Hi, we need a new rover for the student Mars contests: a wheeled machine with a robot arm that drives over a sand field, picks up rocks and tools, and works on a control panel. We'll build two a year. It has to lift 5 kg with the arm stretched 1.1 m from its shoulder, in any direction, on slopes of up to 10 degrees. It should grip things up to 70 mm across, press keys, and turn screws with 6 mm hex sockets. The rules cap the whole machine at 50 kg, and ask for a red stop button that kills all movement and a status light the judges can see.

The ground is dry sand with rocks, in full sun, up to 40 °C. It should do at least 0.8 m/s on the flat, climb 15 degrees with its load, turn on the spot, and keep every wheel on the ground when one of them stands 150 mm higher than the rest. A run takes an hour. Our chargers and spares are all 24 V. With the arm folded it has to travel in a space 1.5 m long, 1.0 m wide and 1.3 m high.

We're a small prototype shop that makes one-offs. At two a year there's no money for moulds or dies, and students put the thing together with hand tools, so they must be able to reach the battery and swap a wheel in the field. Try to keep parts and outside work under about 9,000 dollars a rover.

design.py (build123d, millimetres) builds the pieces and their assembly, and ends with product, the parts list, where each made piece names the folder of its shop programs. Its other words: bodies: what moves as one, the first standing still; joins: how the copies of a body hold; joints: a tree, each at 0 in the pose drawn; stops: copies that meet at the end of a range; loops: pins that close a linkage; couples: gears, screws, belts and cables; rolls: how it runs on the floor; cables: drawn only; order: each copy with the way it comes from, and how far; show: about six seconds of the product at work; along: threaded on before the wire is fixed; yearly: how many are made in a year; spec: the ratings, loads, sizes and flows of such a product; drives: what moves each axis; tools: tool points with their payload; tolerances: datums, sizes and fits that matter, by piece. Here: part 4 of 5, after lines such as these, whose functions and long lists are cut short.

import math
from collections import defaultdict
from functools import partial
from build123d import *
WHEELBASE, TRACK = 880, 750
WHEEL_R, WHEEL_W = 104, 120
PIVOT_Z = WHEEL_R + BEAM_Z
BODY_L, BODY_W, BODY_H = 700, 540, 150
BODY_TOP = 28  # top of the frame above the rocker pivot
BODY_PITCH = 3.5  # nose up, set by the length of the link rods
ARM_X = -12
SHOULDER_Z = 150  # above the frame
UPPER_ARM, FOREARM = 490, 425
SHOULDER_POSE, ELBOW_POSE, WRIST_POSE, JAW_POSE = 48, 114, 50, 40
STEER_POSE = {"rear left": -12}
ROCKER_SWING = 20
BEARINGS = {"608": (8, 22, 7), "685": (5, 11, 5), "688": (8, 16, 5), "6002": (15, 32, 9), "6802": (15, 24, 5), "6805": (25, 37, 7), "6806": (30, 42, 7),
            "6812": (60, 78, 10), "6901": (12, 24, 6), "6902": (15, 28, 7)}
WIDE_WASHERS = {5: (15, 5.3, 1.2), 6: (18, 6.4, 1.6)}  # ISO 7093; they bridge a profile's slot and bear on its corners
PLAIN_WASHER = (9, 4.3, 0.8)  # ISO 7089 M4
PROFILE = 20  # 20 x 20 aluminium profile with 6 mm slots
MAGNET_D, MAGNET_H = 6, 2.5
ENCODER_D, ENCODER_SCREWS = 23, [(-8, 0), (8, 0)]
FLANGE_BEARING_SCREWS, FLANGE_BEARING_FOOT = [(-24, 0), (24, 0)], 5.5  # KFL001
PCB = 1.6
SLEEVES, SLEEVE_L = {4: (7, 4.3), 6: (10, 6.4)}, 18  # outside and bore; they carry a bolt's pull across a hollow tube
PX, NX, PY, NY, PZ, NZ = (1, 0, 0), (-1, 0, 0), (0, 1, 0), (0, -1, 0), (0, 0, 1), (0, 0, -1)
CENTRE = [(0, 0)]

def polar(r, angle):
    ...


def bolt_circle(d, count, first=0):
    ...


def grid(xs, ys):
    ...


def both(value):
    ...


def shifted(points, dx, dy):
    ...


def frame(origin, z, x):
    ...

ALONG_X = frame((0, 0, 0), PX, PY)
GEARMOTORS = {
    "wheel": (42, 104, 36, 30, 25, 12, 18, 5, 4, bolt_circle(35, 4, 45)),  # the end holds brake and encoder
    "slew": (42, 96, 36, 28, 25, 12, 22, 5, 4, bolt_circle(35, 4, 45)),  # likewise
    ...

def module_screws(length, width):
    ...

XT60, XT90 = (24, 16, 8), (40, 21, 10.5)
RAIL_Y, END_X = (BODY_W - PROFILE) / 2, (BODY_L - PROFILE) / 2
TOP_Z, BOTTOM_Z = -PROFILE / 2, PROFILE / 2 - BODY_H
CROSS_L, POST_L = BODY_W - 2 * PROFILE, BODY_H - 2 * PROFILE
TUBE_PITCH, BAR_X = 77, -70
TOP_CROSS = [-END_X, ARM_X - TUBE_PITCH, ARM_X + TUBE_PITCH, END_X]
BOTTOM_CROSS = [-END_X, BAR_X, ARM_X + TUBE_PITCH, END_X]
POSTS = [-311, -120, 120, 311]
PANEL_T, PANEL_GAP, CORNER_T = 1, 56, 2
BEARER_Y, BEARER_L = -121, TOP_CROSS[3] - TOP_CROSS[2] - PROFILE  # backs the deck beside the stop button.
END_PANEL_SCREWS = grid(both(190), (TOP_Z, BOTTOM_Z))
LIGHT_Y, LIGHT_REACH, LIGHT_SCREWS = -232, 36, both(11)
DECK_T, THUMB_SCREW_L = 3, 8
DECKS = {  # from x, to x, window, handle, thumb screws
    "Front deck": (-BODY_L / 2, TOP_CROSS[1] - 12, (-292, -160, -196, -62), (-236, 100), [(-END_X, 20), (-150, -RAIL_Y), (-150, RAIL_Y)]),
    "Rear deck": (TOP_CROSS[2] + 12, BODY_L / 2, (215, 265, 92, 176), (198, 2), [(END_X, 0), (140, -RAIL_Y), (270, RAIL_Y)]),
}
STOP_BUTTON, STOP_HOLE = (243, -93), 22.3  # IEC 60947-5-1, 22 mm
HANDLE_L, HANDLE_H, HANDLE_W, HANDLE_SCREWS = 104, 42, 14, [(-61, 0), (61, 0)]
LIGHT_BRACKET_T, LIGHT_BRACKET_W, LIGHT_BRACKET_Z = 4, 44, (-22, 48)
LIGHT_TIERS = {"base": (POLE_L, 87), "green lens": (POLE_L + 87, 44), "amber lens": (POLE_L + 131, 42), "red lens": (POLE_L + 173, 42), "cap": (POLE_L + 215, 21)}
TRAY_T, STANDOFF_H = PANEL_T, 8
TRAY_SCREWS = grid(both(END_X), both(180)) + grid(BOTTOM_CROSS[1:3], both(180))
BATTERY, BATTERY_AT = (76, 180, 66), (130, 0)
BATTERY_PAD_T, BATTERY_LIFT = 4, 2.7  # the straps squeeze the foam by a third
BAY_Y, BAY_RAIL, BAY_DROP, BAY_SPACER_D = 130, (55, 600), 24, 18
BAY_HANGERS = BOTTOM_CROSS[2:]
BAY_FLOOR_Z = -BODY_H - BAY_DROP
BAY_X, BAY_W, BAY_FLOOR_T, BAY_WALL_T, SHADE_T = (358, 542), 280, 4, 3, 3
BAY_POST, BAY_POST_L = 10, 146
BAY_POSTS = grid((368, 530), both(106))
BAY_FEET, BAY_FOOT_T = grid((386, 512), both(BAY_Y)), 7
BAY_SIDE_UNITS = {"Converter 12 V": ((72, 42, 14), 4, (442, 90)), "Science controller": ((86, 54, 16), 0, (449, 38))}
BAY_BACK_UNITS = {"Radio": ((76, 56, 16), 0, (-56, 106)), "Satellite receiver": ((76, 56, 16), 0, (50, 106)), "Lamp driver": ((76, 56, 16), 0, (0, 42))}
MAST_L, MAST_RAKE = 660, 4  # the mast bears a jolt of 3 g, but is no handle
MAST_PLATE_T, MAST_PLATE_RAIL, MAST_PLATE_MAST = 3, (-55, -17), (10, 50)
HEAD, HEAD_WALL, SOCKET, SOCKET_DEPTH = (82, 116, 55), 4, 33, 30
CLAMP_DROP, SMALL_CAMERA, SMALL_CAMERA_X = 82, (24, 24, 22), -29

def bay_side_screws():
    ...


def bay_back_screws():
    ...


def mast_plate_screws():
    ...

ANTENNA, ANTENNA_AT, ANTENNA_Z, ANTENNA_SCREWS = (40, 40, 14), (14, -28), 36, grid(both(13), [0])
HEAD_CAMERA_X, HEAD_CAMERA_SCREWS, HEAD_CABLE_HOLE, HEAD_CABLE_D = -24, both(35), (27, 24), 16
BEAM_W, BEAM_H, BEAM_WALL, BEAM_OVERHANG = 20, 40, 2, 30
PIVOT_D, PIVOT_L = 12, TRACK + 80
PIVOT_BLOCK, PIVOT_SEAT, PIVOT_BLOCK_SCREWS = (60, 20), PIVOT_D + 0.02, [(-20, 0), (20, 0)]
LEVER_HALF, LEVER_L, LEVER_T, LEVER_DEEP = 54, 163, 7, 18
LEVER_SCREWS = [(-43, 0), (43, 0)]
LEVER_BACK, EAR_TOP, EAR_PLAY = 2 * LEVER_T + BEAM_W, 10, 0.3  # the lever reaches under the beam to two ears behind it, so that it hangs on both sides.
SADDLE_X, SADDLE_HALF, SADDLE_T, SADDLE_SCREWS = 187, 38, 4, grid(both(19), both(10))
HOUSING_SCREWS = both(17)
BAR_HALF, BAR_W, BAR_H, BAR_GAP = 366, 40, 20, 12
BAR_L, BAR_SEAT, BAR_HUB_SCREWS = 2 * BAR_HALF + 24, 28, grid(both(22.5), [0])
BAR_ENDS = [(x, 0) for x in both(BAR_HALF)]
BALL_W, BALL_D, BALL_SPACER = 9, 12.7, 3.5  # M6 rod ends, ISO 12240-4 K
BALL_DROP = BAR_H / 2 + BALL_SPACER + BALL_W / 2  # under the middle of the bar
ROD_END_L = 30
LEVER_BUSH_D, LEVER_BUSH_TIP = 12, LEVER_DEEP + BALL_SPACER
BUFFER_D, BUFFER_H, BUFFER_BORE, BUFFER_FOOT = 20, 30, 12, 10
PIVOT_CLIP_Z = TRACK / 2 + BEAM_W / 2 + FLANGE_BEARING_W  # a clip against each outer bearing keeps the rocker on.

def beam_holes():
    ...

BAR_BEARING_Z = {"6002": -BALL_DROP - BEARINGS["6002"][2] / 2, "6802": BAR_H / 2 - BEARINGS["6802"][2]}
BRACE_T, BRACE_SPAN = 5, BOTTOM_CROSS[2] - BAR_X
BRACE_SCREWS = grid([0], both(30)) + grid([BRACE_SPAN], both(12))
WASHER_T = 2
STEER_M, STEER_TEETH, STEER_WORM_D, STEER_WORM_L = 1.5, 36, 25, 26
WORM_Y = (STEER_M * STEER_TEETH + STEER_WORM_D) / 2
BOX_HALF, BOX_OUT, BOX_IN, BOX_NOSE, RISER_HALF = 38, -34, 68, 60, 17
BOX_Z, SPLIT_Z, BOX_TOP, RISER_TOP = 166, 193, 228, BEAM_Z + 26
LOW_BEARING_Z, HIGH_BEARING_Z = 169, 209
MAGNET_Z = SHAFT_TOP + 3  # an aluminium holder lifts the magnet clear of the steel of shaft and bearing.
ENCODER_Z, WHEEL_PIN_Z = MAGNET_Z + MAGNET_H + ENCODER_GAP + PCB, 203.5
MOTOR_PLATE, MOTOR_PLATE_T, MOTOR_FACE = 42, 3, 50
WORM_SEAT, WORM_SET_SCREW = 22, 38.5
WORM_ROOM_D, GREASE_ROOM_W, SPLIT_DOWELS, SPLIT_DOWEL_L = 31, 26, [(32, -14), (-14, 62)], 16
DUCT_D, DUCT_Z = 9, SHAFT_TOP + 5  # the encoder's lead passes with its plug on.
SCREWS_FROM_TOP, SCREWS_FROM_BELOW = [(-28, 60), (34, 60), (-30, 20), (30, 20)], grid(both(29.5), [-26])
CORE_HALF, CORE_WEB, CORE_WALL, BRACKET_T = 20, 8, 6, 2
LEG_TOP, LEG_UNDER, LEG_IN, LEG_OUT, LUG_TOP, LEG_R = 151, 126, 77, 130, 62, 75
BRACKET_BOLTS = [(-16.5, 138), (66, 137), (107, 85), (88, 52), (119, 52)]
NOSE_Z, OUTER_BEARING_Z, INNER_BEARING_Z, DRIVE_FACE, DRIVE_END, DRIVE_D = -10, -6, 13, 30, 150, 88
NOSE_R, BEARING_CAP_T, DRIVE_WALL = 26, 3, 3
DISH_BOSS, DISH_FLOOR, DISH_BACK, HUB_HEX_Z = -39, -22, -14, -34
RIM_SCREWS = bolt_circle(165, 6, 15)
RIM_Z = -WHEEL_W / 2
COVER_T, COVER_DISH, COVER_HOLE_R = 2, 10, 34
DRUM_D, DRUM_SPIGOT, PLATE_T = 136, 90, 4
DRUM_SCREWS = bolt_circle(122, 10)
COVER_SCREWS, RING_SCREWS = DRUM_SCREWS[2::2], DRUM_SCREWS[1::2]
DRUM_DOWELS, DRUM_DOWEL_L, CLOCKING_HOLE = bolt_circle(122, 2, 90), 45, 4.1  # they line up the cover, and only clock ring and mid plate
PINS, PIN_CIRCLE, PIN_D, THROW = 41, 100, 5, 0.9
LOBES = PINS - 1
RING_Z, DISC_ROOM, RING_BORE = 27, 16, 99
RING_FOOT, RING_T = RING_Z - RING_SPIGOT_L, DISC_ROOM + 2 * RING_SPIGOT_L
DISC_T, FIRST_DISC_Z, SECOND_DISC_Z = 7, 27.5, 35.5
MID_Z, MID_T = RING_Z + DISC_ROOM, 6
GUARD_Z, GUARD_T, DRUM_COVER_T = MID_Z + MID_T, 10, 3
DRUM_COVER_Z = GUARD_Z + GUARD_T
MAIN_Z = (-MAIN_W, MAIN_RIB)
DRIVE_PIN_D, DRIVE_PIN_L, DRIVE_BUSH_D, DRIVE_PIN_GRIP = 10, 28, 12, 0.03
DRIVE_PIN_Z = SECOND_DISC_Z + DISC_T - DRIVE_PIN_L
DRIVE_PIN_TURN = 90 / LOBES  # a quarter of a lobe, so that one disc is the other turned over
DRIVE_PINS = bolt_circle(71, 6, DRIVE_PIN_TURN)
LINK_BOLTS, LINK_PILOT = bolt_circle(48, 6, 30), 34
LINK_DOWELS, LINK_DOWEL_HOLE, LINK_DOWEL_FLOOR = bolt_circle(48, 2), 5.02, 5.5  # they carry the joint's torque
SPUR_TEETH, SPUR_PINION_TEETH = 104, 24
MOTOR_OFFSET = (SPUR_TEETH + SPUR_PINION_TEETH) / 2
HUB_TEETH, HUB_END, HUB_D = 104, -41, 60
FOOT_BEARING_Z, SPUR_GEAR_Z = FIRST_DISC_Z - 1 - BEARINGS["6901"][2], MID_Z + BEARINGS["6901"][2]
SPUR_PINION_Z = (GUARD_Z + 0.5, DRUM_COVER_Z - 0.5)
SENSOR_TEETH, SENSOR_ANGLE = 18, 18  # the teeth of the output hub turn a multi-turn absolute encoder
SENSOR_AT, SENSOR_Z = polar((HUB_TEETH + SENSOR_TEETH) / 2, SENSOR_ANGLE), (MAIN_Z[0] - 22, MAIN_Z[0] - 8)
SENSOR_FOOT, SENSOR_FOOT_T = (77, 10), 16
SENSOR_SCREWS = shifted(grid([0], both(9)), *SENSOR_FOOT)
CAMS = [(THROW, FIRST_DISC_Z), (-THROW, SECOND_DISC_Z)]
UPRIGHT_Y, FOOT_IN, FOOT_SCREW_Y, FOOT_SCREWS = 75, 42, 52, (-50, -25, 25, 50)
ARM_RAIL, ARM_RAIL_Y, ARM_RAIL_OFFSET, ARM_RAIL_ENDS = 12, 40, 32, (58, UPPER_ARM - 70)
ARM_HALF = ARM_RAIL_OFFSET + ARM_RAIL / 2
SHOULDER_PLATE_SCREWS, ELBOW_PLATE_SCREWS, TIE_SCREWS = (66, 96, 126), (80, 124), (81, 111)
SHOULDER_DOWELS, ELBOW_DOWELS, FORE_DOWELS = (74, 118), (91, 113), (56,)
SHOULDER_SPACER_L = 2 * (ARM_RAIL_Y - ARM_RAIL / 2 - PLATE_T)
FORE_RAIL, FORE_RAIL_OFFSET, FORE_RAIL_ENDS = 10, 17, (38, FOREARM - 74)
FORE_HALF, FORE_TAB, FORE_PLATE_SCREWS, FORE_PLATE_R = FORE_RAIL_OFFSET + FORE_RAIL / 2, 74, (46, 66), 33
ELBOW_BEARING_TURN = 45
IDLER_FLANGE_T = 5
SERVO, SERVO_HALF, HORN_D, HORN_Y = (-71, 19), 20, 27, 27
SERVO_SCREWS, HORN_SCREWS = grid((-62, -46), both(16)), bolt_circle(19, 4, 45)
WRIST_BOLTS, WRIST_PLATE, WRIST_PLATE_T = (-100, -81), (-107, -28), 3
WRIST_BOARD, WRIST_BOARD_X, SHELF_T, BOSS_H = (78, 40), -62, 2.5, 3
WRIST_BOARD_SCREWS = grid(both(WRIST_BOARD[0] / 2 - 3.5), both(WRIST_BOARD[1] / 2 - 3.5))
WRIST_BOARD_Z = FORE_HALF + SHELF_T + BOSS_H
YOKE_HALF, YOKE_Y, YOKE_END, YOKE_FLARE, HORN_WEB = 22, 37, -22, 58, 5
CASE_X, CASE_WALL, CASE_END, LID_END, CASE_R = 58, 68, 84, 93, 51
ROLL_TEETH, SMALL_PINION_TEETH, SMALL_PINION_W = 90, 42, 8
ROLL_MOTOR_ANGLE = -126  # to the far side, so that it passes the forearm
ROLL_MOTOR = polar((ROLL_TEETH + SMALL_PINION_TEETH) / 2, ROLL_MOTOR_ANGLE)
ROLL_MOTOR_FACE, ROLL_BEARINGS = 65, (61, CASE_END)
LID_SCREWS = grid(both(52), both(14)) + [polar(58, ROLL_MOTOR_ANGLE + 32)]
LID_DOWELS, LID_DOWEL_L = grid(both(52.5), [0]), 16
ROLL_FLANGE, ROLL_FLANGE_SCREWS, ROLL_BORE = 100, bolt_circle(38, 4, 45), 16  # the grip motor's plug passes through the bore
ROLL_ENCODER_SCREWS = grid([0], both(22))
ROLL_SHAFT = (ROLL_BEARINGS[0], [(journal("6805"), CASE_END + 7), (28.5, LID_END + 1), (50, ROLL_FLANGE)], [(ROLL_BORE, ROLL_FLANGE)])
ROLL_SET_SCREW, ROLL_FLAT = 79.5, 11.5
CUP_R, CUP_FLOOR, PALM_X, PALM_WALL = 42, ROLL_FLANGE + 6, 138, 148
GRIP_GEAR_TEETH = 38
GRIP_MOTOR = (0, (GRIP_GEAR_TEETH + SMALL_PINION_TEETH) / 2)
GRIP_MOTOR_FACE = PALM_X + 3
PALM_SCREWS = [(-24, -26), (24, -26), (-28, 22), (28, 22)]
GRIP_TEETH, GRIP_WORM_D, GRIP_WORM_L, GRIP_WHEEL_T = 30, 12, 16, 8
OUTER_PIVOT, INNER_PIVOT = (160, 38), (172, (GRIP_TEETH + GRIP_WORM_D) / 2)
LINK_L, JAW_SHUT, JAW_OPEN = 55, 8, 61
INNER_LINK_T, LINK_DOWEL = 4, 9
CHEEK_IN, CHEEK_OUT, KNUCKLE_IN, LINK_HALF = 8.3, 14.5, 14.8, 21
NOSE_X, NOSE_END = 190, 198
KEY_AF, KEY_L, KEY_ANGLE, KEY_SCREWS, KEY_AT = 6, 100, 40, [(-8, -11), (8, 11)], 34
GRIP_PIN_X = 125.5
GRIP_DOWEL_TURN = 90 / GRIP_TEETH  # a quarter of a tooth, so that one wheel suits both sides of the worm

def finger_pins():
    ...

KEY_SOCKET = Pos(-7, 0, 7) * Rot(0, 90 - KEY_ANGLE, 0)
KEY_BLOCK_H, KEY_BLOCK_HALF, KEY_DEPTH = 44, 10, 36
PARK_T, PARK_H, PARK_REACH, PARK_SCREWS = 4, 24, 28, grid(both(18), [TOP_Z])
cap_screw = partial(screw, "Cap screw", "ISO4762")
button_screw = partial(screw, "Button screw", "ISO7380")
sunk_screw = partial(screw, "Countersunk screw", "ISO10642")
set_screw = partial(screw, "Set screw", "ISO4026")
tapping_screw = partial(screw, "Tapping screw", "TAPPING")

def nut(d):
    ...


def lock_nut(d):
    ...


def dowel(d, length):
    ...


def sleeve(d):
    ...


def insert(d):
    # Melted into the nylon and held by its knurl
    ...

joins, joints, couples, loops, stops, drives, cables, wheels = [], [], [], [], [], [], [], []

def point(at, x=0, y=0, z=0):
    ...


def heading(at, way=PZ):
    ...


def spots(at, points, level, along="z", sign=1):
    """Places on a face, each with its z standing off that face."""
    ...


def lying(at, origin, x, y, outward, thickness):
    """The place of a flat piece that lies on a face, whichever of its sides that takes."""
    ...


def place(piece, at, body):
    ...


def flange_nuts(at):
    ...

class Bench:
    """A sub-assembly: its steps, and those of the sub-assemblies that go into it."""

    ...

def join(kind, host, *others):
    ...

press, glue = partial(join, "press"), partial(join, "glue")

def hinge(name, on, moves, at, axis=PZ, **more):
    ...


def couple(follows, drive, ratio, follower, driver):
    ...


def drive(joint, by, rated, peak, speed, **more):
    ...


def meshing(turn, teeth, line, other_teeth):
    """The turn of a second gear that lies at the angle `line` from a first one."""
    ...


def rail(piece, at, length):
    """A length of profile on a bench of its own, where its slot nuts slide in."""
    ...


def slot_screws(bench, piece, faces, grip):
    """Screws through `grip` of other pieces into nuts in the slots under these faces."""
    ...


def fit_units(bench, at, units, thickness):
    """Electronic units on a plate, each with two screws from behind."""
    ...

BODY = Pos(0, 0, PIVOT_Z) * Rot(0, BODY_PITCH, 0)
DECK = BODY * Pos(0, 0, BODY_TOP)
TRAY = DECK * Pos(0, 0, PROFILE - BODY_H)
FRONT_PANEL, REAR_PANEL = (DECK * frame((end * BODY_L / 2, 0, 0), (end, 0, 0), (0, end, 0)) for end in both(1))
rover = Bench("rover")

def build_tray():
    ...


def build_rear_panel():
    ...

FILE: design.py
def build_frame():
    across = Rot(0, 0, 90)
    rover.add(rail("Bottom rail", DECK * Pos(0, -RAIL_Y, BOTTOM_Z), BODY_L), DECK, NY)
    for x in BOTTOM_CROSS:
        rover.add(rail("Bar rail" if x == BAR_X else "Cross rail", DECK * Pos(x, 0, BOTTOM_Z) * across, CROSS_L), DECK, PZ)
    rover.add(rail("Bottom rail", DECK * Pos(0, RAIL_Y, BOTTOM_Z), BODY_L), DECK, PY)
    rover.add(build_tray(), DECK, PZ)
    slot_screws(rover, button_screw(5, 6), spots(TRAY, TRAY_SCREWS, 0), TRAY_T)
    brace = DECK * Pos(BAR_X, 0, -BODY_H - BRACE_T)
    rover.put("Stud brace", brace, "frame", NZ)
    slot_screws(rover, button_screw(5, 10), spots(brace, BRACE_SCREWS, BRACE_T, sign=-1), BRACE_T)
    rover.put("Bar stud", brace, "frame", NZ)
    rover.put(cap_screw(6, 35), rover.washers(6, [TRAY * Pos(BAR_X, 0, 0)]), "frame")
    posts = grid(POSTS, both(RAIL_Y))
    rover.put("Post", [DECK * Pos(x, y, -BODY_H / 2) * Rot(0, -90, 0) for x, y in posts], "frame", PX)
    rover.put(button_screw(5, 30), rover.washers(5, spots(DECK, posts, -BODY_H, sign=-1)), "frame")
    buffers = grid(BUFFERS, both(RAIL_Y))
    cores = rover.put("Buffer post", spots(DECK, buffers, -BODY_H, sign=-1), "frame")
    rover.put(button_screw(5, 30), rover.washers(5, spots(TRAY, buffers, 0)), "frame")
    for core, buffer in zip(cores, rover.put("Rubber buffer", spots(DECK, buffers, -BODY_H - BUFFER_FOOT, sign=-1), "frame")):
        glue(core, buffer)

    top = Bench("top frame")
    top.add(rail("Top rail", DECK * Pos(0, -RAIL_Y, TOP_Z), BODY_L), DECK, NY)
    for x, piece in zip(TOP_CROSS, ("Cross rail", "Arm cross rail", "Arm cross rail", "Rear cross rail")):
        top.add(rail(piece, DECK * Pos(x, 0, TOP_Z) * across, CROSS_L), DECK, PZ)
    top.put("Deck bearer", DECK * Pos(sum(TOP_CROSS[2:]) / 2, BEARER_Y, TOP_Z), "frame")
    top.put(button_screw(5, 30), top.washers(5, spots(DECK, [(BEARER_Y, TOP_Z)], TOP_CROSS[2] - PROFILE / 2, "x", -1)), "frame")
    top.add(rail("Top rail", DECK * Pos(0, RAIL_Y, TOP_Z), BODY_L), DECK, PY)
    blocks = [(0, y) for y in both(RAIL_Y)]
    top.put("Pivot block", spots(DECK, blocks, -PROFILE), "frame", NZ)
    slot_screws(top, cap_screw(5, 25), spots(DECK, [p for _, y in blocks for p in shifted(PIVOT_BLOCK_SCREWS, 0, y)], -PROFILE, sign=-1), PIVOT_BLOCK[1])
    top.put("Pivot shaft", BODY * frame((0, 0, 0), PY, PX), "frame", PZ, PIVOT_L)
    top.put(set_screw(5, 6), spots(BODY, blocks, -PIVOT_D / 2 - 6, sign=-1), "frame")
    rover.add(top, DECK, PZ)
    rover.put(button_screw(5, 30), rover.washers(5, spots(DECK, posts, 0)), "frame")

    for side in both(1):
        out, face = (0, side, 0), side * BODY_W / 2
        plates = face + side * PANEL_T
        for piece in ("Front side panel", "Rear side panel"):
            at = lying(DECK, (0, face, 0), PX, PZ, out, PANEL_T)
            rover.put(piece, at, "frame", (0, 0, -side))
        for end in both(1):
            for z, inward in ((0, NZ), (-BODY_H, PZ)):
                at = lying(DECK, (end * BODY_L / 2, plates, z), (-end, 0, 0), inward, out, CORNER_T)
                rover.step([place("Corner plate", at, "frame")], heading(DECK, out), 30)
            at = lying(DECK, (TOP_CROSS[1 + (end > 0)], plates, TOP_Z), (-end, 0, 0), PZ, out, CORNER_T)
            rover.step([place("Joint plate", at, "frame")], heading(DECK, out), 30)
        on_plates = [(x, TOP_Z) for x in TOP_CROSS] + grid(both(END_X), [BOTTOM_Z])
        rover.put(button_screw(5, 35), spots(DECK, on_plates, plates + side * CORNER_T, "y", side) + spots(DECK, grid(BOTTOM_CROSS[1:3], [BOTTOM_Z]), plates, "y", side), "frame")
        slot_screws(rover, button_screw(5, 8), spots(DECK, grid((POSTS[0], POSTS[-1]), (TOP_Z, BOTTOM_Z)), face, "y", side), PANEL_T + CORNER_T)
    rover.put("Front panel", FRONT_PANEL, "frame")
    rover.add(build_rear_panel(), REAR_PANEL, PZ)
    for at in (FRONT_PANEL, REAR_PANEL):
        slot_screws(rover, button_screw(5, 6), spots(at, END_PANEL_SCREWS, 0), PANEL_T)
    rover.put(button_screw(5, 35), spots(REAR_PANEL, [(BEARER_Y, TOP_Z)], PANEL_T), "frame")


def corner_at(end, side):
    return Pos(end * WHEELBASE / 2, side * TRACK / 2, WHEEL_R) * Rot(0, 0, 90 + 90 * side)


def corner_name(end, side):
    return f"{'front' if end < 0 else 'rear'} {side_name(side)}"


def leg_at(end, side):
    return corner_at(end, side) * Rot(0, 0, STEER_POSE.get(corner_name(end, side), 0))


def side_name(side):
    return "left" if side < 0 else "right"


def build_steering(name, at, hand, rocker):
    leg, worm_body, kind = f"{name} leg", f"{name} worm", "a" if hand > 0 else "b"
    from_top, from_below, dowels = ([(hand * u, v) for u, v in row] for row in (SCREWS_FROM_TOP, SCREWS_FROM_BELOW, SPLIT_DOWELS))
    pose = STEER_POSE.get(name, 0)
    worm_seat, worm_turn = at * frame((0, WORM_Y, SPLIT_Z), (hand, 0, 0), PY), hand * STEER_TEETH * pose
    worm_at, motor_at, steered = worm_seat * Rot(0, 0, worm_turn), worm_seat * Pos(0, 0, MOTOR_FACE) * Rot(180, 0, 0), at * Rot(0, 0, pose)

    plate = Bench(f"{name} steering motor")
    plate.put("Motor plate", motor_at, rocker)
    motor = plate.motor("Steering motor", motor_at, rocker, worm_body, -worm_turn)
    plate.put(cap_screw(3, 8), spots(motor_at, GEARMOTORS["plain"][-1], MOTOR_PLATE_T), rocker)
    train = Bench(f"{name} worm")
    worm = train.put("Steering worm", worm_at, worm_body)
    for size, end in (("688", worm_at), ("6802", worm_at * Rot(180, 0, 0))):
        press(worm, train.bearing(size, end * Pos(0, 0, -WORM_SEAT - BEARINGS[size][2]), worm_body, rocker, NZ, flanged=True)[0])
    train.add(plate, worm_at, PZ)
    train.put(set_screw(4, 4), spots(worm_at, [(0, WORM_SET_SCREW)], 7, "x"), worm_body)
    # The wheel's throat wraps the worm, so the two go into the pan in mesh.
    gear = place("Steering wheel", steered * Rot(0, 0, 90), leg)
    train.step([gear], heading(at, NY), 20)

    lid = Bench(f"{name} steering box")
    box = lid.put(f"Steering box {kind}", at, rocker)
    press(box, *lid.put(insert(4), spots(at, from_below, SPLIT_Z, sign=-1), rocker))
    sensor = at * Pos(0, 0, ENCODER_Z) * Rot(0, 180, 0)
    lid.put("Angle encoder", sensor, rocker)
    lid.put(tapping_screw(2.2, 6.5), spots(sensor, ENCODER_SCREWS, PCB), rocker)
    upper = lid.bearing("6902", at * Pos(0, 0, HIGH_BEARING_Z), leg, rocker, NZ)
    press(box, *lid.put("Cable seal", spots(at, [(0, DUCT_Z)], BOX_IN, "y"), rocker))

    bench = Bench(f"{name} corner")
    pan = bench.put(f"Steering pan {kind}", at, rocker)
    press(pan, *bench.put(insert(4), spots(at, from_top, SPLIT_Z), rocker), *bench.put(dowel(4, SPLIT_DOWEL_L), spots(at, dowels, SPLIT_Z - SPLIT_DOWEL_L / 2), rocker))
    lower = bench.bearing("6902", at * Pos(0, 0, LOW_BEARING_Z), leg, rocker)
    shaft = bench.put("Steering shaft", steered, leg, NZ, 90)
    bench.add(train, at, PZ)
    press(shaft, lower[0], upper[0], bench.put(dowel(4, 24), spots(steered, [(0, WHEEL_PIN_Z)], -12, "y")[0], leg, NZ))
    glue(bench.put("Magnet holder", at, leg), shaft, bench.put("Magnet", at * Pos(0, 0, MAGNET_Z), leg))
    bench.add(lid, at, PZ)
    press(pan, lower[1])
    press(box, upper[1])
    bench.put(cap_screw(4, 30), spots(at, from_top, SPLIT_Z + 22), rocker)
    bench.put(cap_screw(4, 30), spots(at, from_below, SPLIT_Z - 22, sign=-1), rocker)

    hinge(f"{name} steering", rocker, leg, at * Pos(0, 0, SPLIT_Z), range=[-90 - pose, 90 - pose])
    hinge(worm_body, rocker, worm_body, worm_at)
    couple(worm_body, f"{name} steering", hand * STEER_TEETH, worm, gear)
    drive(f"{name} steering", motor, 8, 13, 60)
    return bench


def build_corner(end, side):
    name, at, rocker = corner_name(end, side), leg_at(end, side), f"{side_name(side)} rocker"
    leg, wheel, axle = f"{name} leg", f"{name} wheel", at * frame((0, 0, 0), PY, PX)
    bench = build_steering(name, corner_at(end, side), end * side, rocker)

    cartridge = Bench(f"{name} hub")
    hub = cartridge.put("Wheel hub", axle, wheel)
    cap = axle * Pos(0, 0, NOSE_Z) * Rot(180, 0, 0)
    cartridge.put("Bearing cap", cap, leg, NZ)
    seal = cartridge.put("Shaft seal", axle * Pos(0, 0, NOSE_Z), leg)
    outer = cartridge.bearing("6802", axle * Pos(0, 0, OUTER_BEARING_Z), wheel, leg)
    cartridge.put("Bearing spacer", axle, leg)
    inner = cartridge.bearing("6802", axle * Pos(0, 0, INNER_BEARING_Z), wheel, leg)
    press(hub, outer[0], inner[0], cartridge.put("Hub collar", axle, wheel))

    lower = Bench(f"{name} drive")
    housing = lower.put("Drive housing", axle, leg)
    lower.add(cartridge, axle, NZ)
    press(housing, outer[1], inner[1], seal)
    motor = lower.motor("Wheel motor", axle * Pos(0, 0, DRIVE_FACE) * Rot(180, 0, 0), leg, wheel, travel=130)
    lower.put(sunk_screw(4, 50), spots(cap, GEARMOTORS["wheel"][-1], BEARING_CAP_T), leg)

    bench.put("Bracket core", at, leg, NZ)
    bench.put("End washer", spots(at, CENTRE, LEG_UNDER, sign=-1), leg)
    bench.put(button_screw(6, 20), spots(at, CENTRE, LEG_UNDER - WASHER_T, sign=-1), leg)
    bench.add(lower, at, NZ)
    bench.put("Bracket plate", at * frame((CORE_HALF, 0, 0), PX, PY), leg)
    bench.put("Bracket plate", at * frame((-CORE_HALF - BRACKET_T, 0, 0), PX, PY), leg, NZ)
    bench.put(cap_screw(4, 50), spots(at, BRACKET_BOLTS, -side * (CORE_HALF + BRACKET_T), "x", -side), leg)
    bench.put(lock_nut(4), spots(at, BRACKET_BOLTS, side * (CORE_HALF + BRACKET_T), "x", side), leg, travel=15)

    rim = Bench(wheel)
    tyre = rim.put("Tyre", axle, wheel)
    rim.put("Dish", axle, wheel, NZ)
    rim.put("Rim ring", axle * Pos(0, 0, RIM_Z), wheel, NZ)
    rim.put(tapping_screw(2.9, 13), spots(axle, RIM_SCREWS, RIM_Z, sign=-1), wheel)
    rim.put("Wheel cover", axle * Pos(0, 0, -RIM_Z), wheel)
    rim.put(tapping_screw(2.9, 9.5), spots(axle, RIM_SCREWS, COVER_T - RIM_Z), wheel)
    bench.add(rim, axle, NZ)
    bench.put("End washer", spots(axle, CENTRE, DISH_BOSS, sign=-1), wheel)
    bench.put(button_screw(6, 16), spots(axle, CENTRE, DISH_BOSS - WASHER_T, sign=-1), wheel)

    hinge(wheel, leg, wheel, at, (0, -side, 0))
    drive(wheel, motor, 6, 12, 600, brake=True)
    wheels.append([wheel, tyre])
    return bench


def rocker_at(side):
    return Pos(0, side * TRACK / 2, PIVOT_Z) * Rot(0, 0, 90 + 90 * side)


BALL_Z = BODY_TOP - BODY_H - BAR_GAP - BAR_H / 2 - BALL_DROP


def rod_span(rocker, bar):
    """Distance between the right rod's balls with the rocker and the bar turned by these angles."""
    down, forward = polar(LEVER_L, rocker - BODY_PITCH)
    out, back = polar(BAR_HALF, bar)
    return math.dist((-forward, BAR_HALF, -down), (BAR_X + back, out, BALL_Z))


def closing(span, low, high):
    """The angle between low and high at which the rod, growing shorter with it, just fits."""
    for _ in range(40):
        middle = (low + high) / 2
        low, high = (middle, high) if span(middle) > rod_span(0, 0) else (low, middle)
    return middle


BAR_SWING = closing(lambda bar: rod_span(-ROCKER_SWING, bar), 0, 15)
ROCKER_RANGE = [-ROCKER_SWING, round(closing(lambda rocker: rod_span(rocker, -BAR_SWING), 0, 30), 2)]
BUFFER_OFFSET = round(((BAR_W + BUFFER_D) / 2 + polar(RAIL_Y, BAR_SWING)[1]) / polar(1, BAR_SWING)[0], 1)
BUFFERS = [BAR_X + x for x in both(BUFFER_OFFSET)]

def build_rocker(side):
    rocker, at = f"{side_name(side)} rocker", rocker_at(side)
    bench = Bench(rocker)
    bench.put("Rocker beam", at, rocker)
    for d, points in ((6, FLANGE_BEARING_SCREWS), (4, beam_holes())):
        bench.put(sleeve(d), spots(at, points, BEAM_W / 2 - SLEEVE_L, "y"), rocker)
    bushed, lever_at = Bench(f"{side_name(side)} lever"), at * frame((0, -BEAM_W / 2 - LEVER_T, 0), PY, NX)
    press(bushed.put("Lever", lever_at, rocker), bushed.put("Lever bush", lever_at * Pos(0, -LEVER_L), rocker))
    bench.add(bushed, lever_at, PX, WHEELBASE / 2 + BEAM_OVERHANG + 2 * LEVER_HALF)
    bench.put(button_screw(4, 40), spots(lever_at, LEVER_SCREWS, 0, sign=-1), rocker)
    bench.put(lock_nut(4), spots(lever_at, LEVER_SCREWS, LEVER_BACK), rocker)
    seats = [at * frame((0, s * BEAM_W / 2, 0), (0, s, 0), (-s, 0, 0)) for s in both(1)]
    for bearing_at in seats:
        bench.flange_bearing(bearing_at, rocker, "frame")
    bench.put(button_screw(6, 40), spots(seats[0], FLANGE_BEARING_SCREWS, FLANGE_BEARING_FOOT), rocker)
    bench.put(lock_nut(6), flange_nuts(seats[1]), rocker)
    bench.put("Saddle", [at * Pos(x, 0, 0) for x in both(SADDLE_X)], rocker)
    saddle_screws = [p for x in both(SADDLE_X) for p in shifted(SADDLE_SCREWS, x, 0)]
    bench.put(button_screw(4, 35), spots(at, saddle_screws, -BEAM_W / 2 - SADDLE_T, "y", -1), rocker)
    bench.put(lock_nut(4), spots(at, saddle_screws, BEAM_W / 2 + SADDLE_T, "y"), rocker)
    for end in both(1):
        bench.add(build_corner(end, side), Location(), (end, 0, 0))
    housing_screws = [(x + u, 0) for x in both(WHEELBASE / 2) for u in HOUSING_SCREWS]
    bench.put(button_screw(4, 40), spots(at, housing_screws, -RISER_HALF, "y", -1), rocker)
    bench.put(lock_nut(4), spots(at, housing_screws, RISER_HALF, "y"), rocker, travel=15)

    rover.put("Shaft spacer", spots(BODY, CENTRE, side * BODY_W / 2, "y", side), "frame", travel=160)
    rover.add(bench, at, NY)
    for bearing_at in seats:
        rover.lock_insert(bearing_at, "frame")
    join("snap", "Pivot shaft-1", *rover.put("Pivot clip", spots(BODY, CENTRE, side * PIVOT_CLIP_Z, "y", side), "frame", NX, 20))
    hinge(rocker, "frame", rocker, at, (0, -side, 0), range=ROCKER_RANGE, holds_by="load")


def build_differential():
    at = BODY * Pos(BAR_X, 0, BODY_TOP - BODY_H - BAR_GAP - BAR_H / 2) * Rot(0, 0, 90)
    bench = Bench("differential bar")
    bar = bench.put("Differential bar", at, "bar")
    bench.put(sleeve(6), spots(at, BAR_ENDS, SLEEVE_L - BAR_H / 2, sign=-1), "bar")
    bench.put(sleeve(4), spots(at, BAR_HUB_SCREWS, SLEEVE_L - BAR_H / 2, sign=-1), "bar")
    cartridge, main_at = Bench("bar hub"), at * Pos(0, 0, BAR_BEARING_Z["6002"])
    hub = cartridge.put("Bar hub", at, "bar")
    main = cartridge.unit([("Bar bearing inner ring", main_at, "frame"), ("Bar bearing outer ring", main_at, "bar")], NZ)
    steady = cartridge.bearing("6802", at * Pos(0, 0, BAR_BEARING_Z["6802"]), "frame", "bar")
    press("Bar stud-1", main[0], steady[0])
    press(hub, main[1], steady[1])
    bench.add(cartridge, at, NZ, 40)
    bench.put(button_screw(4, 30), spots(at, BAR_HUB_SCREWS, BAR_H / 2), "bar")
    rover.add(bench, at, NZ, 50)
    rover.put(button_screw(6, 12), rover.washers(6, [main_at * Rot(180, 0, 0)]), "frame")
    hinge("differential", "frame", "bar", at)

    left, right = "Rubber buffer-3", "Rubber buffer-4"
    for joint, low, high in (("left rocker", left, right), ("right rocker", right, left)):
        stops.extend({"joint": joint, "at": angle, "between": [bar, buffer]} for angle, buffer in zip(ROCKER_RANGE, (low, high)))

    for side in both(1):
        rocker, rod = f"{side_name(side)} rocker", f"{side_name(side)} rod"
        on_lever = rocker_at(side) * frame((0, TRACK / 2 - BAR_HALF, -LEVER_L), PY, PX)
        on_bar = BODY * Pos(BAR_X, side * BAR_HALF, BALL_Z) * Rot(180, 0, 0)
        span = on_bar.position - on_lever.position
        ends = [frame(ball.position, Vector(heading(ball)) - way * way.dot(Vector(heading(ball))), way) for ball, way in ((on_lever, span.normalized()), (on_bar, -span.normalized()))]
        link = Bench(rod)
        link.put("Link rod", ends[0] * frame((span.length / 2 + 20, 0, 0), PX, PY), rod)
        for at, ball, body in zip(ends, (on_lever, on_bar), (rocker, "bar")):
            link.put(nut(6), at * frame((ROD_END_L, 0, 0), PX, PY), rod, NZ)
            link.unit([("Rod end", at, rod), ("Rod end ball", ball, body)], NX)
        rover.put("Ball spacer", on_bar * Pos(0, 0, -BALL_W / 2 - BALL_SPACER), "bar", travel=20)
        rover.add(link, BODY, NZ, 40)
        rover.put("End washer", on_lever * Pos(0, 0, -BALL_W / 2 - LEVER_BUSH_TIP) * Rot(180, 0, 0), rocker)
        for ball, body, grip in ((on_lever, rocker, LEVER_DEEP + WASHER_T), (on_bar, "bar", BAR_H)):
            rover.put(button_screw(6, 45), ball * Pos(0, 0, -BALL_W / 2 - BALL_SPACER - grip) * Rot(180, 0, 0), body, travel=50)
            rover.put(lock_nut(6), ball * Pos(0, 0, BALL_W / 2), body, travel=20)
        joints.append({"name": rod, "type": "ball", "on": rocker, "moves": rod, "at": point(on_lever), "axis": heading(ends[0], PX)})
        loops.append({"between": [rod, "bar"], "type": "ball", "at": point(on_bar)})


BAY = DECK * Pos(0, 0, BAY_FLOOR_Z + BAY_FLOOR_T)
BAY_SIDE = BAY * frame((0, BAY_POSTS[0][1] - BAY_POST / 2, 0), NY, PX)
BAY_BACK = BAY * frame((BAY_POSTS[-1][0] + BAY_POST / 2, 0, 0), PX, PY)
MAST_FOOT = DECK * Pos(BAY_RAIL[1] + PROFILE / 2, BAY_Y, BAY_FLOOR_Z - PROFILE)
MAST = MAST_FOOT * Rot(0, MAST_RAKE, 0)
LIGHT = DECK * Pos(BODY_L / 2 + PANEL_T + LIGHT_REACH, LIGHT_Y, LIGHT_BRACKET_Z[1])
BUTTON = DECK * Pos(*STOP_BUTTON, DECK_T)
PACK = TRAY * Pos(*BATTERY_AT, TRAY_T + BATTERY_LIFT + BATTERY[2] / 2)
PACK_PLUG = PACK * Pos(42, BATTERY[1] / 2 + 42, 0)
STOP_PLUG = TRAY * Pos(300, -152, TRAY_T + XT60[2] / 2) * Rot(0, 0, 90)


def build_bay():
    hangers = spots(DECK, grid(BAY_HANGERS, both(BAY_Y)), -BODY_H, sign=-1)
    rover.put("Bay spacer", hangers, "frame")
    for y in both(BAY_Y):
        rover.add(rail("Bay rail", DECK * Pos(sum(BAY_RAIL) / 2, y, BAY_FLOOR_Z - PROFILE / 2), BAY_RAIL[1] - BAY_RAIL[0]), DECK, NZ, 40)
    rover.washers(5, [face * Pos(0, 0, BAY_DROP + PROFILE) for face in hangers])
    slot_screws(rover, cap_screw(5, 50), hangers, BAY_DROP + PROFILE + WIDE_WASHERS[5][2])

    rack = Bench("rack")
    rack.put("Bay floor", BAY * Pos(0, 0, -BAY_FLOOR_T), "frame")
    rack.put("Bay post", spots(BAY, BAY_POSTS, 0), "frame")
    rack.put(button_screw(4, 12), spots(BAY, BAY_POSTS, -BAY_FLOOR_T, sign=-1), "frame")
    for name, piece, at, units, screws_at in (("bay side", "Bay side", BAY_SIDE, BAY_SIDE_UNITS, bay_side_screws()), ("bay back", "Bay back", BAY_BACK, BAY_BACK_UNITS, bay_back_screws())):
        wall = Bench(name)
        wall.put(piece, at, "frame")
        fit_units(wall, at, units, BAY_WALL_T)
        rack.add(wall, at, PZ)
        rack.put(button_screw(3, 10), spots(at, screws_at, BAY_WALL_T), "frame")
    far = BAY * frame((0, BAY_POSTS[-1][1] + BAY_POST / 2 + BAY_WALL_T, 0), NY, PX)
    rack.put("Bay side", far, "frame", NZ)
    rack.put(button_screw(3, 10), spots(far, bay_side_screws(), 0, sign=-1), "frame")
    rover.add(rack, DECK, PZ)
    for x, y in BAY_FEET:
        rover.put("Bay foot", BAY * Pos(x, y, 0) * Rot(0, 0, 180 * (y < 0)), "frame", PY, 40)
    slot_screws(rover, button_screw(5, 16), spots(BAY, BAY_FEET, -BAY_FLOOR_T), BAY_FLOOR_T + BAY_FOOT_T)
    rover.put("Shade", BAY * Pos(0, 0, BAY_POST_L), "frame", PX, 200)
    rover.put(button_screw(4, 10), spots(BAY, BAY_POSTS, BAY_POST_L + SHADE_T), "frame")

    mast = Bench("mast")
    mast.add(rail("Mast", MAST * Pos(0, 0, MAST_L / 2) * Rot(0, -90, 0), MAST_L), MAST, PZ)
    clamp, head = MAST * Pos(0, 0, MAST_L - CLAMP_DROP), MAST * Pos(0, 0, MAST_L)
    mast.put("Camera clamp", clamp, "frame", travel=100)
    slot_screws(mast, cap_screw(5, 12), spots(clamp, [(0, 9)], -PROFILE / 2, "y", -1), (SOCKET - PROFILE) / 2)
    mast.put("Small camera", clamp * Pos(SMALL_CAMERA_X, 0, 5), "frame", NX)
    mast.put(button_screw(3, 10), spots(clamp, shifted(module_screws(*SMALL_CAMERA[:2]), SMALL_CAMERA_X, 0), 0, sign=-1), "frame")
    hood = Bench("mast head")
    hood.put("Mast head", head, "frame")
    hood.put("Satellite antenna", head * Pos(*ANTENNA_AT, ANTENNA_Z), "frame", NX, 90)
    hood.put(cap_screw(3, 35), spots(head, shifted(ANTENNA_SCREWS, *ANTENNA_AT), 6, sign=-1), "frame")
    hood.put("Mast camera", head * Pos(HEAD_CAMERA_X, 0, 6 + HEAD_WALL), "frame", NX)
    hood.put(button_screw(3, 10), spots(head, [(HEAD_CAMERA_X, y) for y in HEAD_CAMERA_SCREWS], 6, sign=-1), "frame")
    mast.add(hood, head, PZ)
    slot_screws(mast, cap_screw(5, 12), spots(head, [(0, -SOCKET_DEPTH / 2)], PROFILE / 2, "x"), (SOCKET - PROFILE) / 2)
    for side in both(1):
        mast.put("Mast plate", lying(MAST_FOOT, (0, side * PROFILE / 2, 0), PX, PZ, (0, side, 0), MAST_PLATE_T), "frame", (0, 0, -side))
        slot_screws(mast, button_screw(5, 8), spots(MAST_FOOT, mast_plate_screws()[2:], side * PROFILE / 2, "y", side), MAST_PLATE_T)
    rover.add(mast, DECK, PX)
    for side in both(1):
        slot_screws(rover, button_screw(5, 8), spots(MAST_FOOT, mast_plate_screws()[:2], side * PROFILE / 2, "y", side), MAST_PLATE_T)


def build_light():
    bracket = DECK * Pos(BODY_L / 2 + PANEL_T, LIGHT_Y, 0)
    rover.put("Light bracket", bracket, "frame", PX)
    slot_screws(rover, button_screw(5, 10), spots(bracket, [(y, TOP_Z) for y in LIGHT_SCREWS], -PANEL_T, "x"), PANEL_T + LIGHT_BRACKET_T)
    light = Bench("stack light")
    light.unit([(piece, LIGHT, "frame") for piece in ("Light pole", *(f"Light {tier}" for tier in LIGHT_TIERS))])
    light.put("Light nut", LIGHT, "frame", NZ)
    rover.add(light, LIGHT, PZ)
    rover.put("Light nut", LIGHT * Pos(0, 0, -LIGHT_BRACKET_T - 9), "frame", NZ, 20)


def build_decks():
    rover.put("Battery plug", PACK_PLUG, "frame", travel=900)
    rover.put("Plug", STOP_PLUG, "frame", travel=900)
    for name, (x0, x1, _, handle, thumbs) in DECKS.items():
        bench, screws_at = Bench(name.lower()), shifted(HANDLE_SCREWS, *handle)
        bench.put(name, DECK, "frame")
        bench.put("Handle", DECK * Pos(*handle, DECK_T), "frame")
        bench.put(button_screw(4, 16), spots(DECK, screws_at, DECK_T + 5), "frame")
        bench.put(lock_nut(4), spots(DECK, screws_at, 0, sign=-1), "frame")
        if x0 < STOP_BUTTON[0] < x1:
            button, cap = bench.unit([("Stop button", BUTTON, "frame"), ("Stop button cap", BUTTON, "stop button")])
            bench.put("Stop button nut", BUTTON * Pos(0, 0, -DECK_T - 6), "frame", NZ)
        rover.add(bench, DECK, PZ, 80)
        if x1 < 0:  # the front deck slides in under the turntable's gear
            rover.steps[-1] = {"put": rover.steps[-1]["put"], "path": [list(Vector(heading(DECK, way)) * length) for way, length in ((PZ, 14), (NX, 25), (PZ, 70))]}
        slot_screws(rover, "Thumb screw", spots(DECK, thumbs, 0), DECK_T)
    # The button latches when pushed and is twisted to let go
    joints.append({"name": "stop button", "type": "slide", "on": "frame", "moves": "stop button", "at": point(BUTTON), "axis": heading(BUTTON, NZ), "range": [0, 4], "holds_by": [cap, button]})
    stops.append({"joint": "stop button", "at": 4, "between": [cap, button]})


def build_key_park():
    # After the decks: the front one slides forward through the key's place
    at = DECK * Pos(-BODY_L / 2 - PANEL_T, 0, 0)
    park = rover.put("Key park", at, "frame", NX)
    slot_screws(rover, button_screw(5, 10), spots(at, PARK_SCREWS, PANEL_T, "x", -1), PANEL_T + PARK_T)
    bench, block_at = Bench("screw key"), at * Pos(-PARK_REACH, 0, 0)
    block = bench.put("Key block", block_at, "frame")
    key = bench.put("Key", block_at * Pos(0, 0, KEY_DEPTH) * Rot(180, 0, 0), "frame")
    glue(block, key)
    rover.add(bench, block_at, PZ)
    join("snap", park, key)


ARM = DECK * Pos(ARM_X, 0, 0)
SHOULDER = ARM * Pos(0, 0, SHOULDER_Z)
UPPER = SHOULDER * Rot(0, -SHOULDER_POSE, 0)
ELBOW = UPPER * Pos(UPPER_ARM, 0, 0)
FORE = ELBOW * Rot(0, -ELBOW_POSE, 0)
WRIST = FORE * Pos(FOREARM, 0, 0) * Rot(180, 0, 0)
TOOL = WRIST * Rot(0, WRIST_POSE, 0)
ROLL = TOOL * ALONG_X
SHOULDER_DRUM = SHOULDER * frame((0, -UPRIGHT_Y, 0), NY, NZ)
ELBOW_DRUM = ELBOW * frame((0, ARM_RAIL_Y + ARM_RAIL / 2 + PLATE_T, 0), PY, NX)


def fit_reducer(onto, joint, at, turn, fixed, moving, span, rated, speed):
    """Builds a reducer whose carrier stands at `turn`, and screws it to its plate."""
    shaft, pinion_body = f"{joint} eccentric", f"{joint} pinion"
    carrier_at, input_turn = at * Rot(0, 0, turn), -LOBES * turn
    shaft_at = at * Rot(0, 0, input_turn)

    output = Bench(f"{joint} carrier")
    carrier = output.put("Carrier", carrier_at, moving)
    pins = output.put(dowel(DRIVE_PIN_D, DRIVE_PIN_L), spots(carrier_at, DRIVE_PINS, DRIVE_PIN_Z), moving)
    bushes = output.put("Drive bush", spots(carrier_at, DRIVE_PINS, RING_Z), moving)
    foot = output.bearing("6901", at * Pos(0, 0, FOOT_BEARING_Z), shaft, moving)
    press(carrier, foot[1], *pins, *output.put(dowel(5, 50), spots(carrier_at, LINK_DOWELS, HUB_END - PLATE_T), moving, NZ))

    rotor = Bench(f"{joint} discs")
    eccentric = rotor.put("Eccentric shaft", shaft_at, shaft)
    for k, (throw, z) in enumerate(CAMS):
        body, centre = f"{joint} disc {k + 1}", at * Pos(*polar(throw, input_turn), z)
        inner, outer = rotor.bearing("6806", centre, shaft, body, PZ if k else NZ)
        lie = centre * Pos(0, 0, DISC_T) * Rot(0, 0, turn + 2 * DRIVE_PIN_TURN) * Rot(180, 0, 0) if k else centre * Rot(0, 0, turn)
        disc = rotor.put("Cycloid disc", lie, body, NZ)
        press(eccentric, inner)
        press(disc, outer)
        hinge(body, shaft, body, centre)
        couple(body, joint, PINS, disc, bushes[-1])

    bench = Bench(f"{joint} reducer")
    housing = bench.put("Bearing housing", at, fixed)
    mains = [bench.bearing("6812", at * Pos(0, 0, MAIN_Z[0]), moving, fixed, NZ)]
    bench.put("Ring spacer", at, moving)
    mains.append(bench.bearing("6812", at * Pos(0, 0, MAIN_Z[1]), moving, fixed))
    bench.add(output, at, PZ)
    press(carrier, *[inner for inner, _ in mains])
    press(housing, *[outer for _, outer in mains], *bench.put(dowel(4, DRUM_DOWEL_L), spots(at, DRUM_DOWELS, DRUM_COVER_Z + DRUM_COVER_T - DRUM_DOWEL_L), fixed))
    bench.put("Pin ring", at * Pos(0, 0, RING_FOOT), fixed)
    bench.put("Ring pin", spots(at, bolt_circle(PIN_CIRCLE, PINS), RING_Z), fixed)
    bench.add(rotor, at, PZ)
    mid = bench.put("Mid plate", at * Pos(0, 0, MID_Z), fixed)
    bench.put(sunk_screw(4, 35), spots(at, RING_SCREWS, GUARD_Z), fixed)
    head = bench.bearing("6901", at * Pos(0, 0, MID_Z), shaft, fixed)
    press(mid, head[1])
    gear = bench.put("Spur gear", shaft_at, shaft)
    press(eccentric, foot[0], head[0])
    glue(eccentric, gear)
    bench.put("Gear guard", at * Pos(0, 0, GUARD_Z), fixed)

    cover = Bench(f"{joint} cover")
    cover.put("Drum cover", at * Pos(0, 0, DRUM_COVER_Z), fixed)
    motor_at = at * Pos(MOTOR_OFFSET, 0, DRUM_COVER_Z + DRUM_COVER_T) * Rot(180, 0, 0)
    pinion_turn = meshing(input_turn, SPUR_TEETH, 0, SPUR_PINION_TEETH)
    motor = cover.motor(f"{joint.capitalize()} motor", motor_at, fixed, pinion_body, -pinion_turn)
    cover.put(sunk_screw(3, 10), spots(motor_at, GEARMOTORS["braked"][-1], DRUM_COVER_T), fixed)
    pinion = cover.put("Spur pinion", at * Pos(MOTOR_OFFSET, 0, SPUR_PINION_Z[0]) * Rot(0, 0, pinion_turn), pinion_body, NZ)
    glue(motor[1], pinion)
    bench.add(cover, at, PZ)
    bench.put(cap_screw(4, 45), spots(at, COVER_SCREWS, DRUM_COVER_Z + DRUM_COVER_T), fixed)

    onto.add(bench, at, PZ)
    onto.put(cap_screw(4, 14), spots(at, DRUM_SCREWS, -PLATE_T, sign=-1), fixed)
    hub = onto.put("Output hub", carrier_at, moving, NZ)
    sensor_body, sensor_at = f"{joint} encoder", at * Pos(*SENSOR_AT) * Rot(0, 0, meshing(turn, HUB_TEETH, SENSOR_ANGLE, SENSOR_TEETH))
    _, sensor = onto.unit([("Joint encoder", at, fixed), ("Joint encoder pinion", sensor_at, sensor_body)], NZ)
    onto.put(cap_screw(3, 20), spots(at, SENSOR_SCREWS, -PLATE_T - SENSOR_FOOT_T, sign=-1), fixed)

    hinge(joint, fixed, moving, at, range=span)
    hinge(sensor_body, fixed, sensor_body, sensor_at)
    couple(sensor_body, joint, -HUB_TEETH / SENSOR_TEETH, sensor, hub)
    hinge(shaft, fixed, shaft, at)
    hinge(pinion_body, fixed, pinion_body, at * Pos(MOTOR_OFFSET, 0, 0))
    # The lobes roll in the ring's pins, which gives the ratio
    couple(shaft, joint, -LOBES, disc, bushes[-1])
    couple(pinion_body, shaft, -SPUR_TEETH / SPUR_PINION_TEETH, pinion, gear)
    drive(joint, motor, rated, round(1.3 * rated), speed, brake=True)


def build_gripper():
    bench, palm_body = Bench("gripper"), "gripper"
    palm = bench.put("Palm", TOOL, palm_body)
    phase = (JAW_POSE + 90 - GRIP_DOWEL_TURN) * GRIP_TEETH / 360 % 1
    worm_turn = 360 * (0.5 - phase)
    worm_at = ROLL * Rot(0, 0, worm_turn)
    nose = bench.bearing("685", ROLL * Pos(0, 0, NOSE_X), "grip worm", palm_body, NZ, 70)
    worm = bench.put("Grip worm", worm_at * Pos(0, 0, INNER_PIVOT[0]), "grip worm", NZ, 70)
    heel = bench.bearing("608", ROLL * Pos(0, 0, PALM_X), "grip worm", palm_body, NZ)
    press(worm, nose[0], heel[0])
    press(palm, nose[1], heel[1])
    motor_at = ROLL * Pos(*GRIP_MOTOR, GRIP_MOTOR_FACE) * Rot(180, 0, 0)
    pinion_turn = meshing(worm_turn, GRIP_GEAR_TEETH, 90, SMALL_PINION_TEETH)
    motor = bench.motor("Grip motor", motor_at, palm_body, "grip pinion", -pinion_turn)
    bench.put(sunk_screw(3, 8), spots(motor_at, GEARMOTORS["small"][-1], GRIP_MOTOR_FACE - PALM_X), palm_body)
    gear = bench.put("Grip gear", worm_at, "grip worm", NZ)
    press(worm, *bench.put(dowel(3, 16), spots(worm_at, [(0, GRIP_PIN_X)], -8, "x"), "grip worm"))
    pinion = bench.put("Small pinion", motor_at * Rot(0, 0, -pinion_turn) * Pos(0, 0, 4), "grip pinion")
    glue(motor[1], pinion)
    hinge("grip worm", palm_body, "grip worm", worm_at)
    hinge("grip pinion", palm_body, "grip pinion", ROLL * Pos(*GRIP_MOTOR, PALM_X))
    couple("grip pinion", "grip worm", -GRIP_GEAR_TEETH / SMALL_PINION_TEETH, pinion, gear)

    for side, name, joint in ((1, "left", "jaws"), (-1, "right", "right jaw")):
        half = TOOL * Rot(90 - 90 * side, 0, 0)
        crank, link, finger_body = f"{name} crank", f"{name} link", f"{name} finger"
        crank_at = TOOL * Pos(INNER_PIVOT[0], side * INNER_PIVOT[1], 0) * Rot(0, 0, side * JAW_POSE)
        link_at = half * Pos(*OUTER_PIVOT) * Rot(0, 0, JAW_POSE)
        finger_at = half * Pos(*OUTER_PIVOT) * Pos(*polar(LINK_L, JAW_POSE))
        stack = Bench(crank)
        wheel = stack.put("Grip wheel", crank_at * Rot(0, 0, -GRIP_DOWEL_TURN), crank)
        plates = [stack.put("Inner link", crank_at * Pos(0, 0, z), crank, way) for z, way in ((GRIP_WHEEL_T / 2, PZ), (-GRIP_WHEEL_T / 2 - INNER_LINK_T, NZ))]
        press(stack.put(dowel(3, 16), crank_at * Pos(LINK_DOWEL, 0, -8), crank), wheel, *plates)
        bench.add(stack, half, PY)
        bench.hinge_pin(crank_at * Rot(0, 180, 0), CHEEK_OUT, palm_body)
        bench.put("Outer link", link_at, link, PY)
        bench.hinge_pin(link_at * Rot(0, 0, -90), LINK_HALF, link)
        tip = Bench(finger_body)
        finger = tip.put("Finger", finger_at, finger_body)
        glue(finger, tip.put("Finger pad", finger_at, finger_body, NY))
        if side > 0:
            holder_at = finger_at * frame((KEY_AT, 6, 0), PY, PX)
            holder = tip.put("Key holder", holder_at, finger_body)
            tip.put(tapping_screw(2.9, 13), spots(holder_at, KEY_SCREWS, 3), finger_body)
            glue(holder, tip.put("Key", holder_at * KEY_SOCKET, finger_body))
        bench.add(tip, link_at, PX, 100)
        bench.hinge_pin(finger_at * Pos(*finger_pins()[1]) * Rot(0, 0, 90), CHEEK_OUT, finger_body)
        bench.hinge_pin(finger_at * Rot(0, 0, -90), LINK_HALF, link)
        hinge(joint, palm_body, crank, crank_at, **({"range": [JAW_SHUT - JAW_POSE, JAW_OPEN - JAW_POSE]} if side > 0 else {}))
        hinge(link, palm_body, link, link_at)
        hinge(finger_body, crank, finger_body, crank_at * Pos(LINK_L, 0, 0))
        loops.append({"between": [finger_body, link], "at": point(finger_at), "axis": heading(finger_at)})
        if side > 0:
            couple("grip worm", joint, -GRIP_TEETH, worm, wheel)
        else:
            couple(joint, "grip worm", 1 / GRIP_TEETH, wheel, worm)
    drive("jaws", motor, 11, 12, 8)  # 100 N on each jaw; the driver's current limit keeps the peak within what the teeth bear
    return bench


def build_wrist():
    lid = Bench("roll shaft")
    cover = lid.put("Wrist lid", TOOL, "wrist")
    front = lid.bearing("6805", ROLL * Pos(0, 0, ROLL_BEARINGS[1]), "gripper", "wrist", NZ)
    shaft = lid.put("Roll shaft", ROLL, "gripper")
    gear = lid.put("Roll gear", ROLL, "gripper", NZ)
    lid.put(set_screw(4, 6), spots(ROLL, [(0, ROLL_SET_SCREW)], ROLL_FLAT + 6, "x"), "gripper")
    glue(shaft, lid.put("Ring magnet", ROLL * Pos(0, 0, ROLL_SHAFT[0] - MAGNET_H), "gripper", NZ))

    bench = Bench("wrist")
    yoke = bench.put("Wrist yoke", TOOL, "wrist")
    press(yoke, *bench.put(insert(3), spots(ROLL, LID_SCREWS, CASE_END), "wrist"), *bench.put(dowel(4, LID_DOWEL_L), spots(ROLL, LID_DOWELS, CASE_END - LID_DOWEL_L / 2), "wrist"))
    back = bench.bearing("6805", ROLL * Pos(0, 0, ROLL_BEARINGS[0]), "gripper", "wrist")
    motor_at = ROLL * Pos(*ROLL_MOTOR, ROLL_MOTOR_FACE)
    pinion_turn = meshing(0, ROLL_TEETH, ROLL_MOTOR_ANGLE, SMALL_PINION_TEETH)
    motor = bench.motor("Roll motor", motor_at, "wrist", "roll pinion", pinion_turn)
    bench.put(sunk_screw(3, 8), spots(motor_at, GEARMOTORS["small"][-1], CASE_WALL - ROLL_MOTOR_FACE), "wrist")
    pinion = bench.put("Small pinion", motor_at * Rot(0, 0, pinion_turn) * Pos(0, 0, 4), "roll pinion")
    bench.add(lid, ROLL, PZ)
    bench.put(cap_screw(3, 16), spots(ROLL, LID_SCREWS, LID_END), "wrist")
    bench.put("Roll encoder", ROLL * Pos(0, 0, CASE_X - PCB), "wrist", NZ, 100)
    bench.put(tapping_screw(2.2, 6.5), spots(ROLL, ROLL_ENCODER_SCREWS, CASE_X - PCB, sign=-1), "wrist")
    glue(motor[1], pinion)
    press(shaft, front[0], back[0])
    press(cover, front[1])
    press(yoke, back[1])
    cup = bench.put("Gripper cup", TOOL, "gripper", PX)
    press(cup, *bench.put(insert(3), spots(ROLL, PALM_SCREWS, PALM_X), "gripper"))
    bench.put(cap_screw(4, 12), spots(ROLL, ROLL_FLANGE_SCREWS, CUP_FLOOR), "gripper")

    hinge("wrist roll", "wrist", "gripper", ROLL * Pos(0, 0, ROLL_FLANGE), range=[-180, 180])
    hinge("roll pinion", "wrist", "roll pinion", motor_at)
    couple("roll pinion", "wrist roll", -ROLL_TEETH / SMALL_PINION_TEETH, pinion, gear)
    drive("wrist roll", motor, 3, 4, 90, brake=True)
    bench.add(build_gripper(), ROLL, PZ)
    bench.put(cap_screw(3, 16), spots(ROLL, PALM_SCREWS, PALM_WALL), "gripper", travel=20)
    return bench

def build_forearm():
    bench, body, half = Bench("forearm"), "forearm", FORE_RAIL / 2
    bench.put("Forearm plate", FORE * frame((0, half + PLATE_T, 0), NY, PX), body)
    bench.put("Elbow spacer", FORE * frame((0, half, 0), NY, PX), body)
    bars = bench.put("Forearm rail", [FORE * Pos(0, 0, z) for z in both(FORE_RAIL_OFFSET)], body, NY)
    for bar, z in zip(bars, both(FORE_RAIL_OFFSET)):
        press(bar, *bench.put(dowel(5, FORE_RAIL + 2 * PLATE_T), spots(FORE, grid(FORE_DOWELS, [z]), -half - PLATE_T, "y"), body, NZ))
    bench.put("Forearm plate", FORE * frame((0, -half, 0), NY, PX), body)
    bolts = grid(FORE_PLATE_SCREWS, both(FORE_RAIL_OFFSET))
    bench.put(button_screw(4, 25), spots(FORE, bolts, -half - PLATE_T, "y", -1), body)
    bench.put(lock_nut(4), spots(FORE, bolts, half + PLATE_T, "y"), body)
    bench.put("Wrist block", WRIST, body, PX)
    servo = bench.unit([("Wrist servo", WRIST, body), ("Wrist servo horn", TOOL, "wrist")], PX)
    cheek, bolts = SERVO_HALF + WRIST_PLATE_T, grid(WRIST_BOLTS, both(FORE_RAIL_OFFSET))
    for side in both(1):
        bench.put("Wrist spacer", spots(WRIST, bolts, side * half, "y", side), body)
        bench.put("Wrist plate", lying(WRIST, (0, side * SERVO_HALF, 0), PX, PZ, (0, side, 0), WRIST_PLATE_T), body, (0, 0, -side))
        bench.put(button_screw(3, 8), spots(WRIST, SERVO_SCREWS, side * cheek, "y", side), body)
        bench.put("Washer M4", spots(WRIST, bolts, side * cheek, "y", side), body)
    bench.put(cap_screw(4, 55), spots(WRIST, bolts, -cheek - PLAIN_WASHER[2], "y", -1), body)
    bench.put(lock_nut(4), spots(WRIST, bolts, cheek + PLAIN_WASHER[2], "y"), body)
    board = WRIST * Pos(WRIST_BOARD_X, 0, WRIST_BOARD_Z)
    bench.put("Wrist board", board, body)
    bench.put(tapping_screw(2.2, 6.5), spots(board, WRIST_BOARD_SCREWS, PCB), body)
    bench.add(build_wrist(), TOOL, PX)
    for side in both(1):
        bench.put(cap_screw(3, 10), spots(TOOL, HORN_SCREWS, side * (HORN_Y + HORN_WEB), "y", side), "wrist")
    hinge("wrist pitch", body, "wrist", WRIST, PY, range=[-90 - WRIST_POSE, 90 - WRIST_POSE])
    drive("wrist pitch", servo, 10, 35, 45, brake=True)
    return bench


def build_upper_arm():
    body, inside = "upper arm", ARM_RAIL_Y - ARM_RAIL / 2
    bench, pin = Bench(body), dowel(4, ARM_RAIL + PLATE_T)
    for side in both(1):
        ladder = Bench(f"{side_name(side)} ladder")
        ladder.put("Shoulder plate", lying(UPPER, (0, side * inside, 0), PX, PZ, (0, -side, 0), PLATE_T), body)
        bars = ladder.put("Arm rail", [UPPER * Pos(0, side * ARM_RAIL_Y, z) for z in both(ARM_RAIL_OFFSET)], body, (0, side, 0))
        for bar, z in zip(bars, both(ARM_RAIL_OFFSET)):
            press(bar, *ladder.put(pin, spots(UPPER, grid(SHOULDER_DOWELS, [z]), side * (inside - PLATE_T), "y", side), body))
            if side > 0:
                press(bar, *ladder.put(pin, spots(ELBOW, grid([-x for x in ELBOW_DOWELS], [z]), inside, "y"), body))
        ladder.put(cap_screw(4, 14), spots(UPPER, grid(SHOULDER_PLATE_SCREWS, both(ARM_RAIL_OFFSET)), side * (inside - PLATE_T), "y", -side), body, travel=20)
        bench.add(ladder, UPPER, PY)
        if side < 0:
            bench.put("Shoulder spacer", UPPER * frame((0, SHOULDER_SPACER_L / 2, 0), NY, PX), body, NZ)
    tie = UPPER * Pos(0, 0, -ARM_HALF) * Rot(180, 0, 0)
    bench.put("Tie plate", tie, body)
    bench.put(cap_screw(4, 14), spots(tie, grid(TIE_SCREWS, both(ARM_RAIL_Y)), 3), body)
    plate_screws = grid(ELBOW_PLATE_SCREWS, both(ARM_RAIL_OFFSET))
    bench.put("Elbow drive plate", ELBOW_DRUM * Pos(0, 0, -PLATE_T), body)
    bench.put(button_screw(4, 14), spots(ELBOW_DRUM, plate_screws, 0), body)
    fit_reducer(bench, "elbow", ELBOW_DRUM, 180 - ELBOW_POSE, body, "forearm", [ELBOW_POSE - 135, ELBOW_POSE + 135], 80, 20)
    bench.add(build_forearm(), FORE, NY, 15)
    axle = FORE * frame((0, -FORE_RAIL / 2 - PLATE_T, 0), NY, PX)
    bench.put("Idler axle", axle, "forearm")
    bench.put(cap_screw(5, 70), spots(axle, LINK_BOLTS, IDLER_FLANGE_T), "forearm", travel=80)

    cheek, at = Bench("elbow cheek"), ELBOW * frame((0, -ARM_RAIL_Y - ARM_RAIL / 2, 0), NY, NX)
    bearing_at = at * Rot(0, 0, ELBOW_BEARING_TURN) * Rot(180, 0, 0)
    cheek.put("Elbow idler plate", at, body)
    cheek.idler_bearing(bearing_at, body, "forearm")
    bench.add(cheek, at, PZ)
    bench.put(button_screw(4, 14), spots(at, plate_screws, PLATE_T), body)
    bench.lock_insert(bearing_at, "forearm")
    return bench
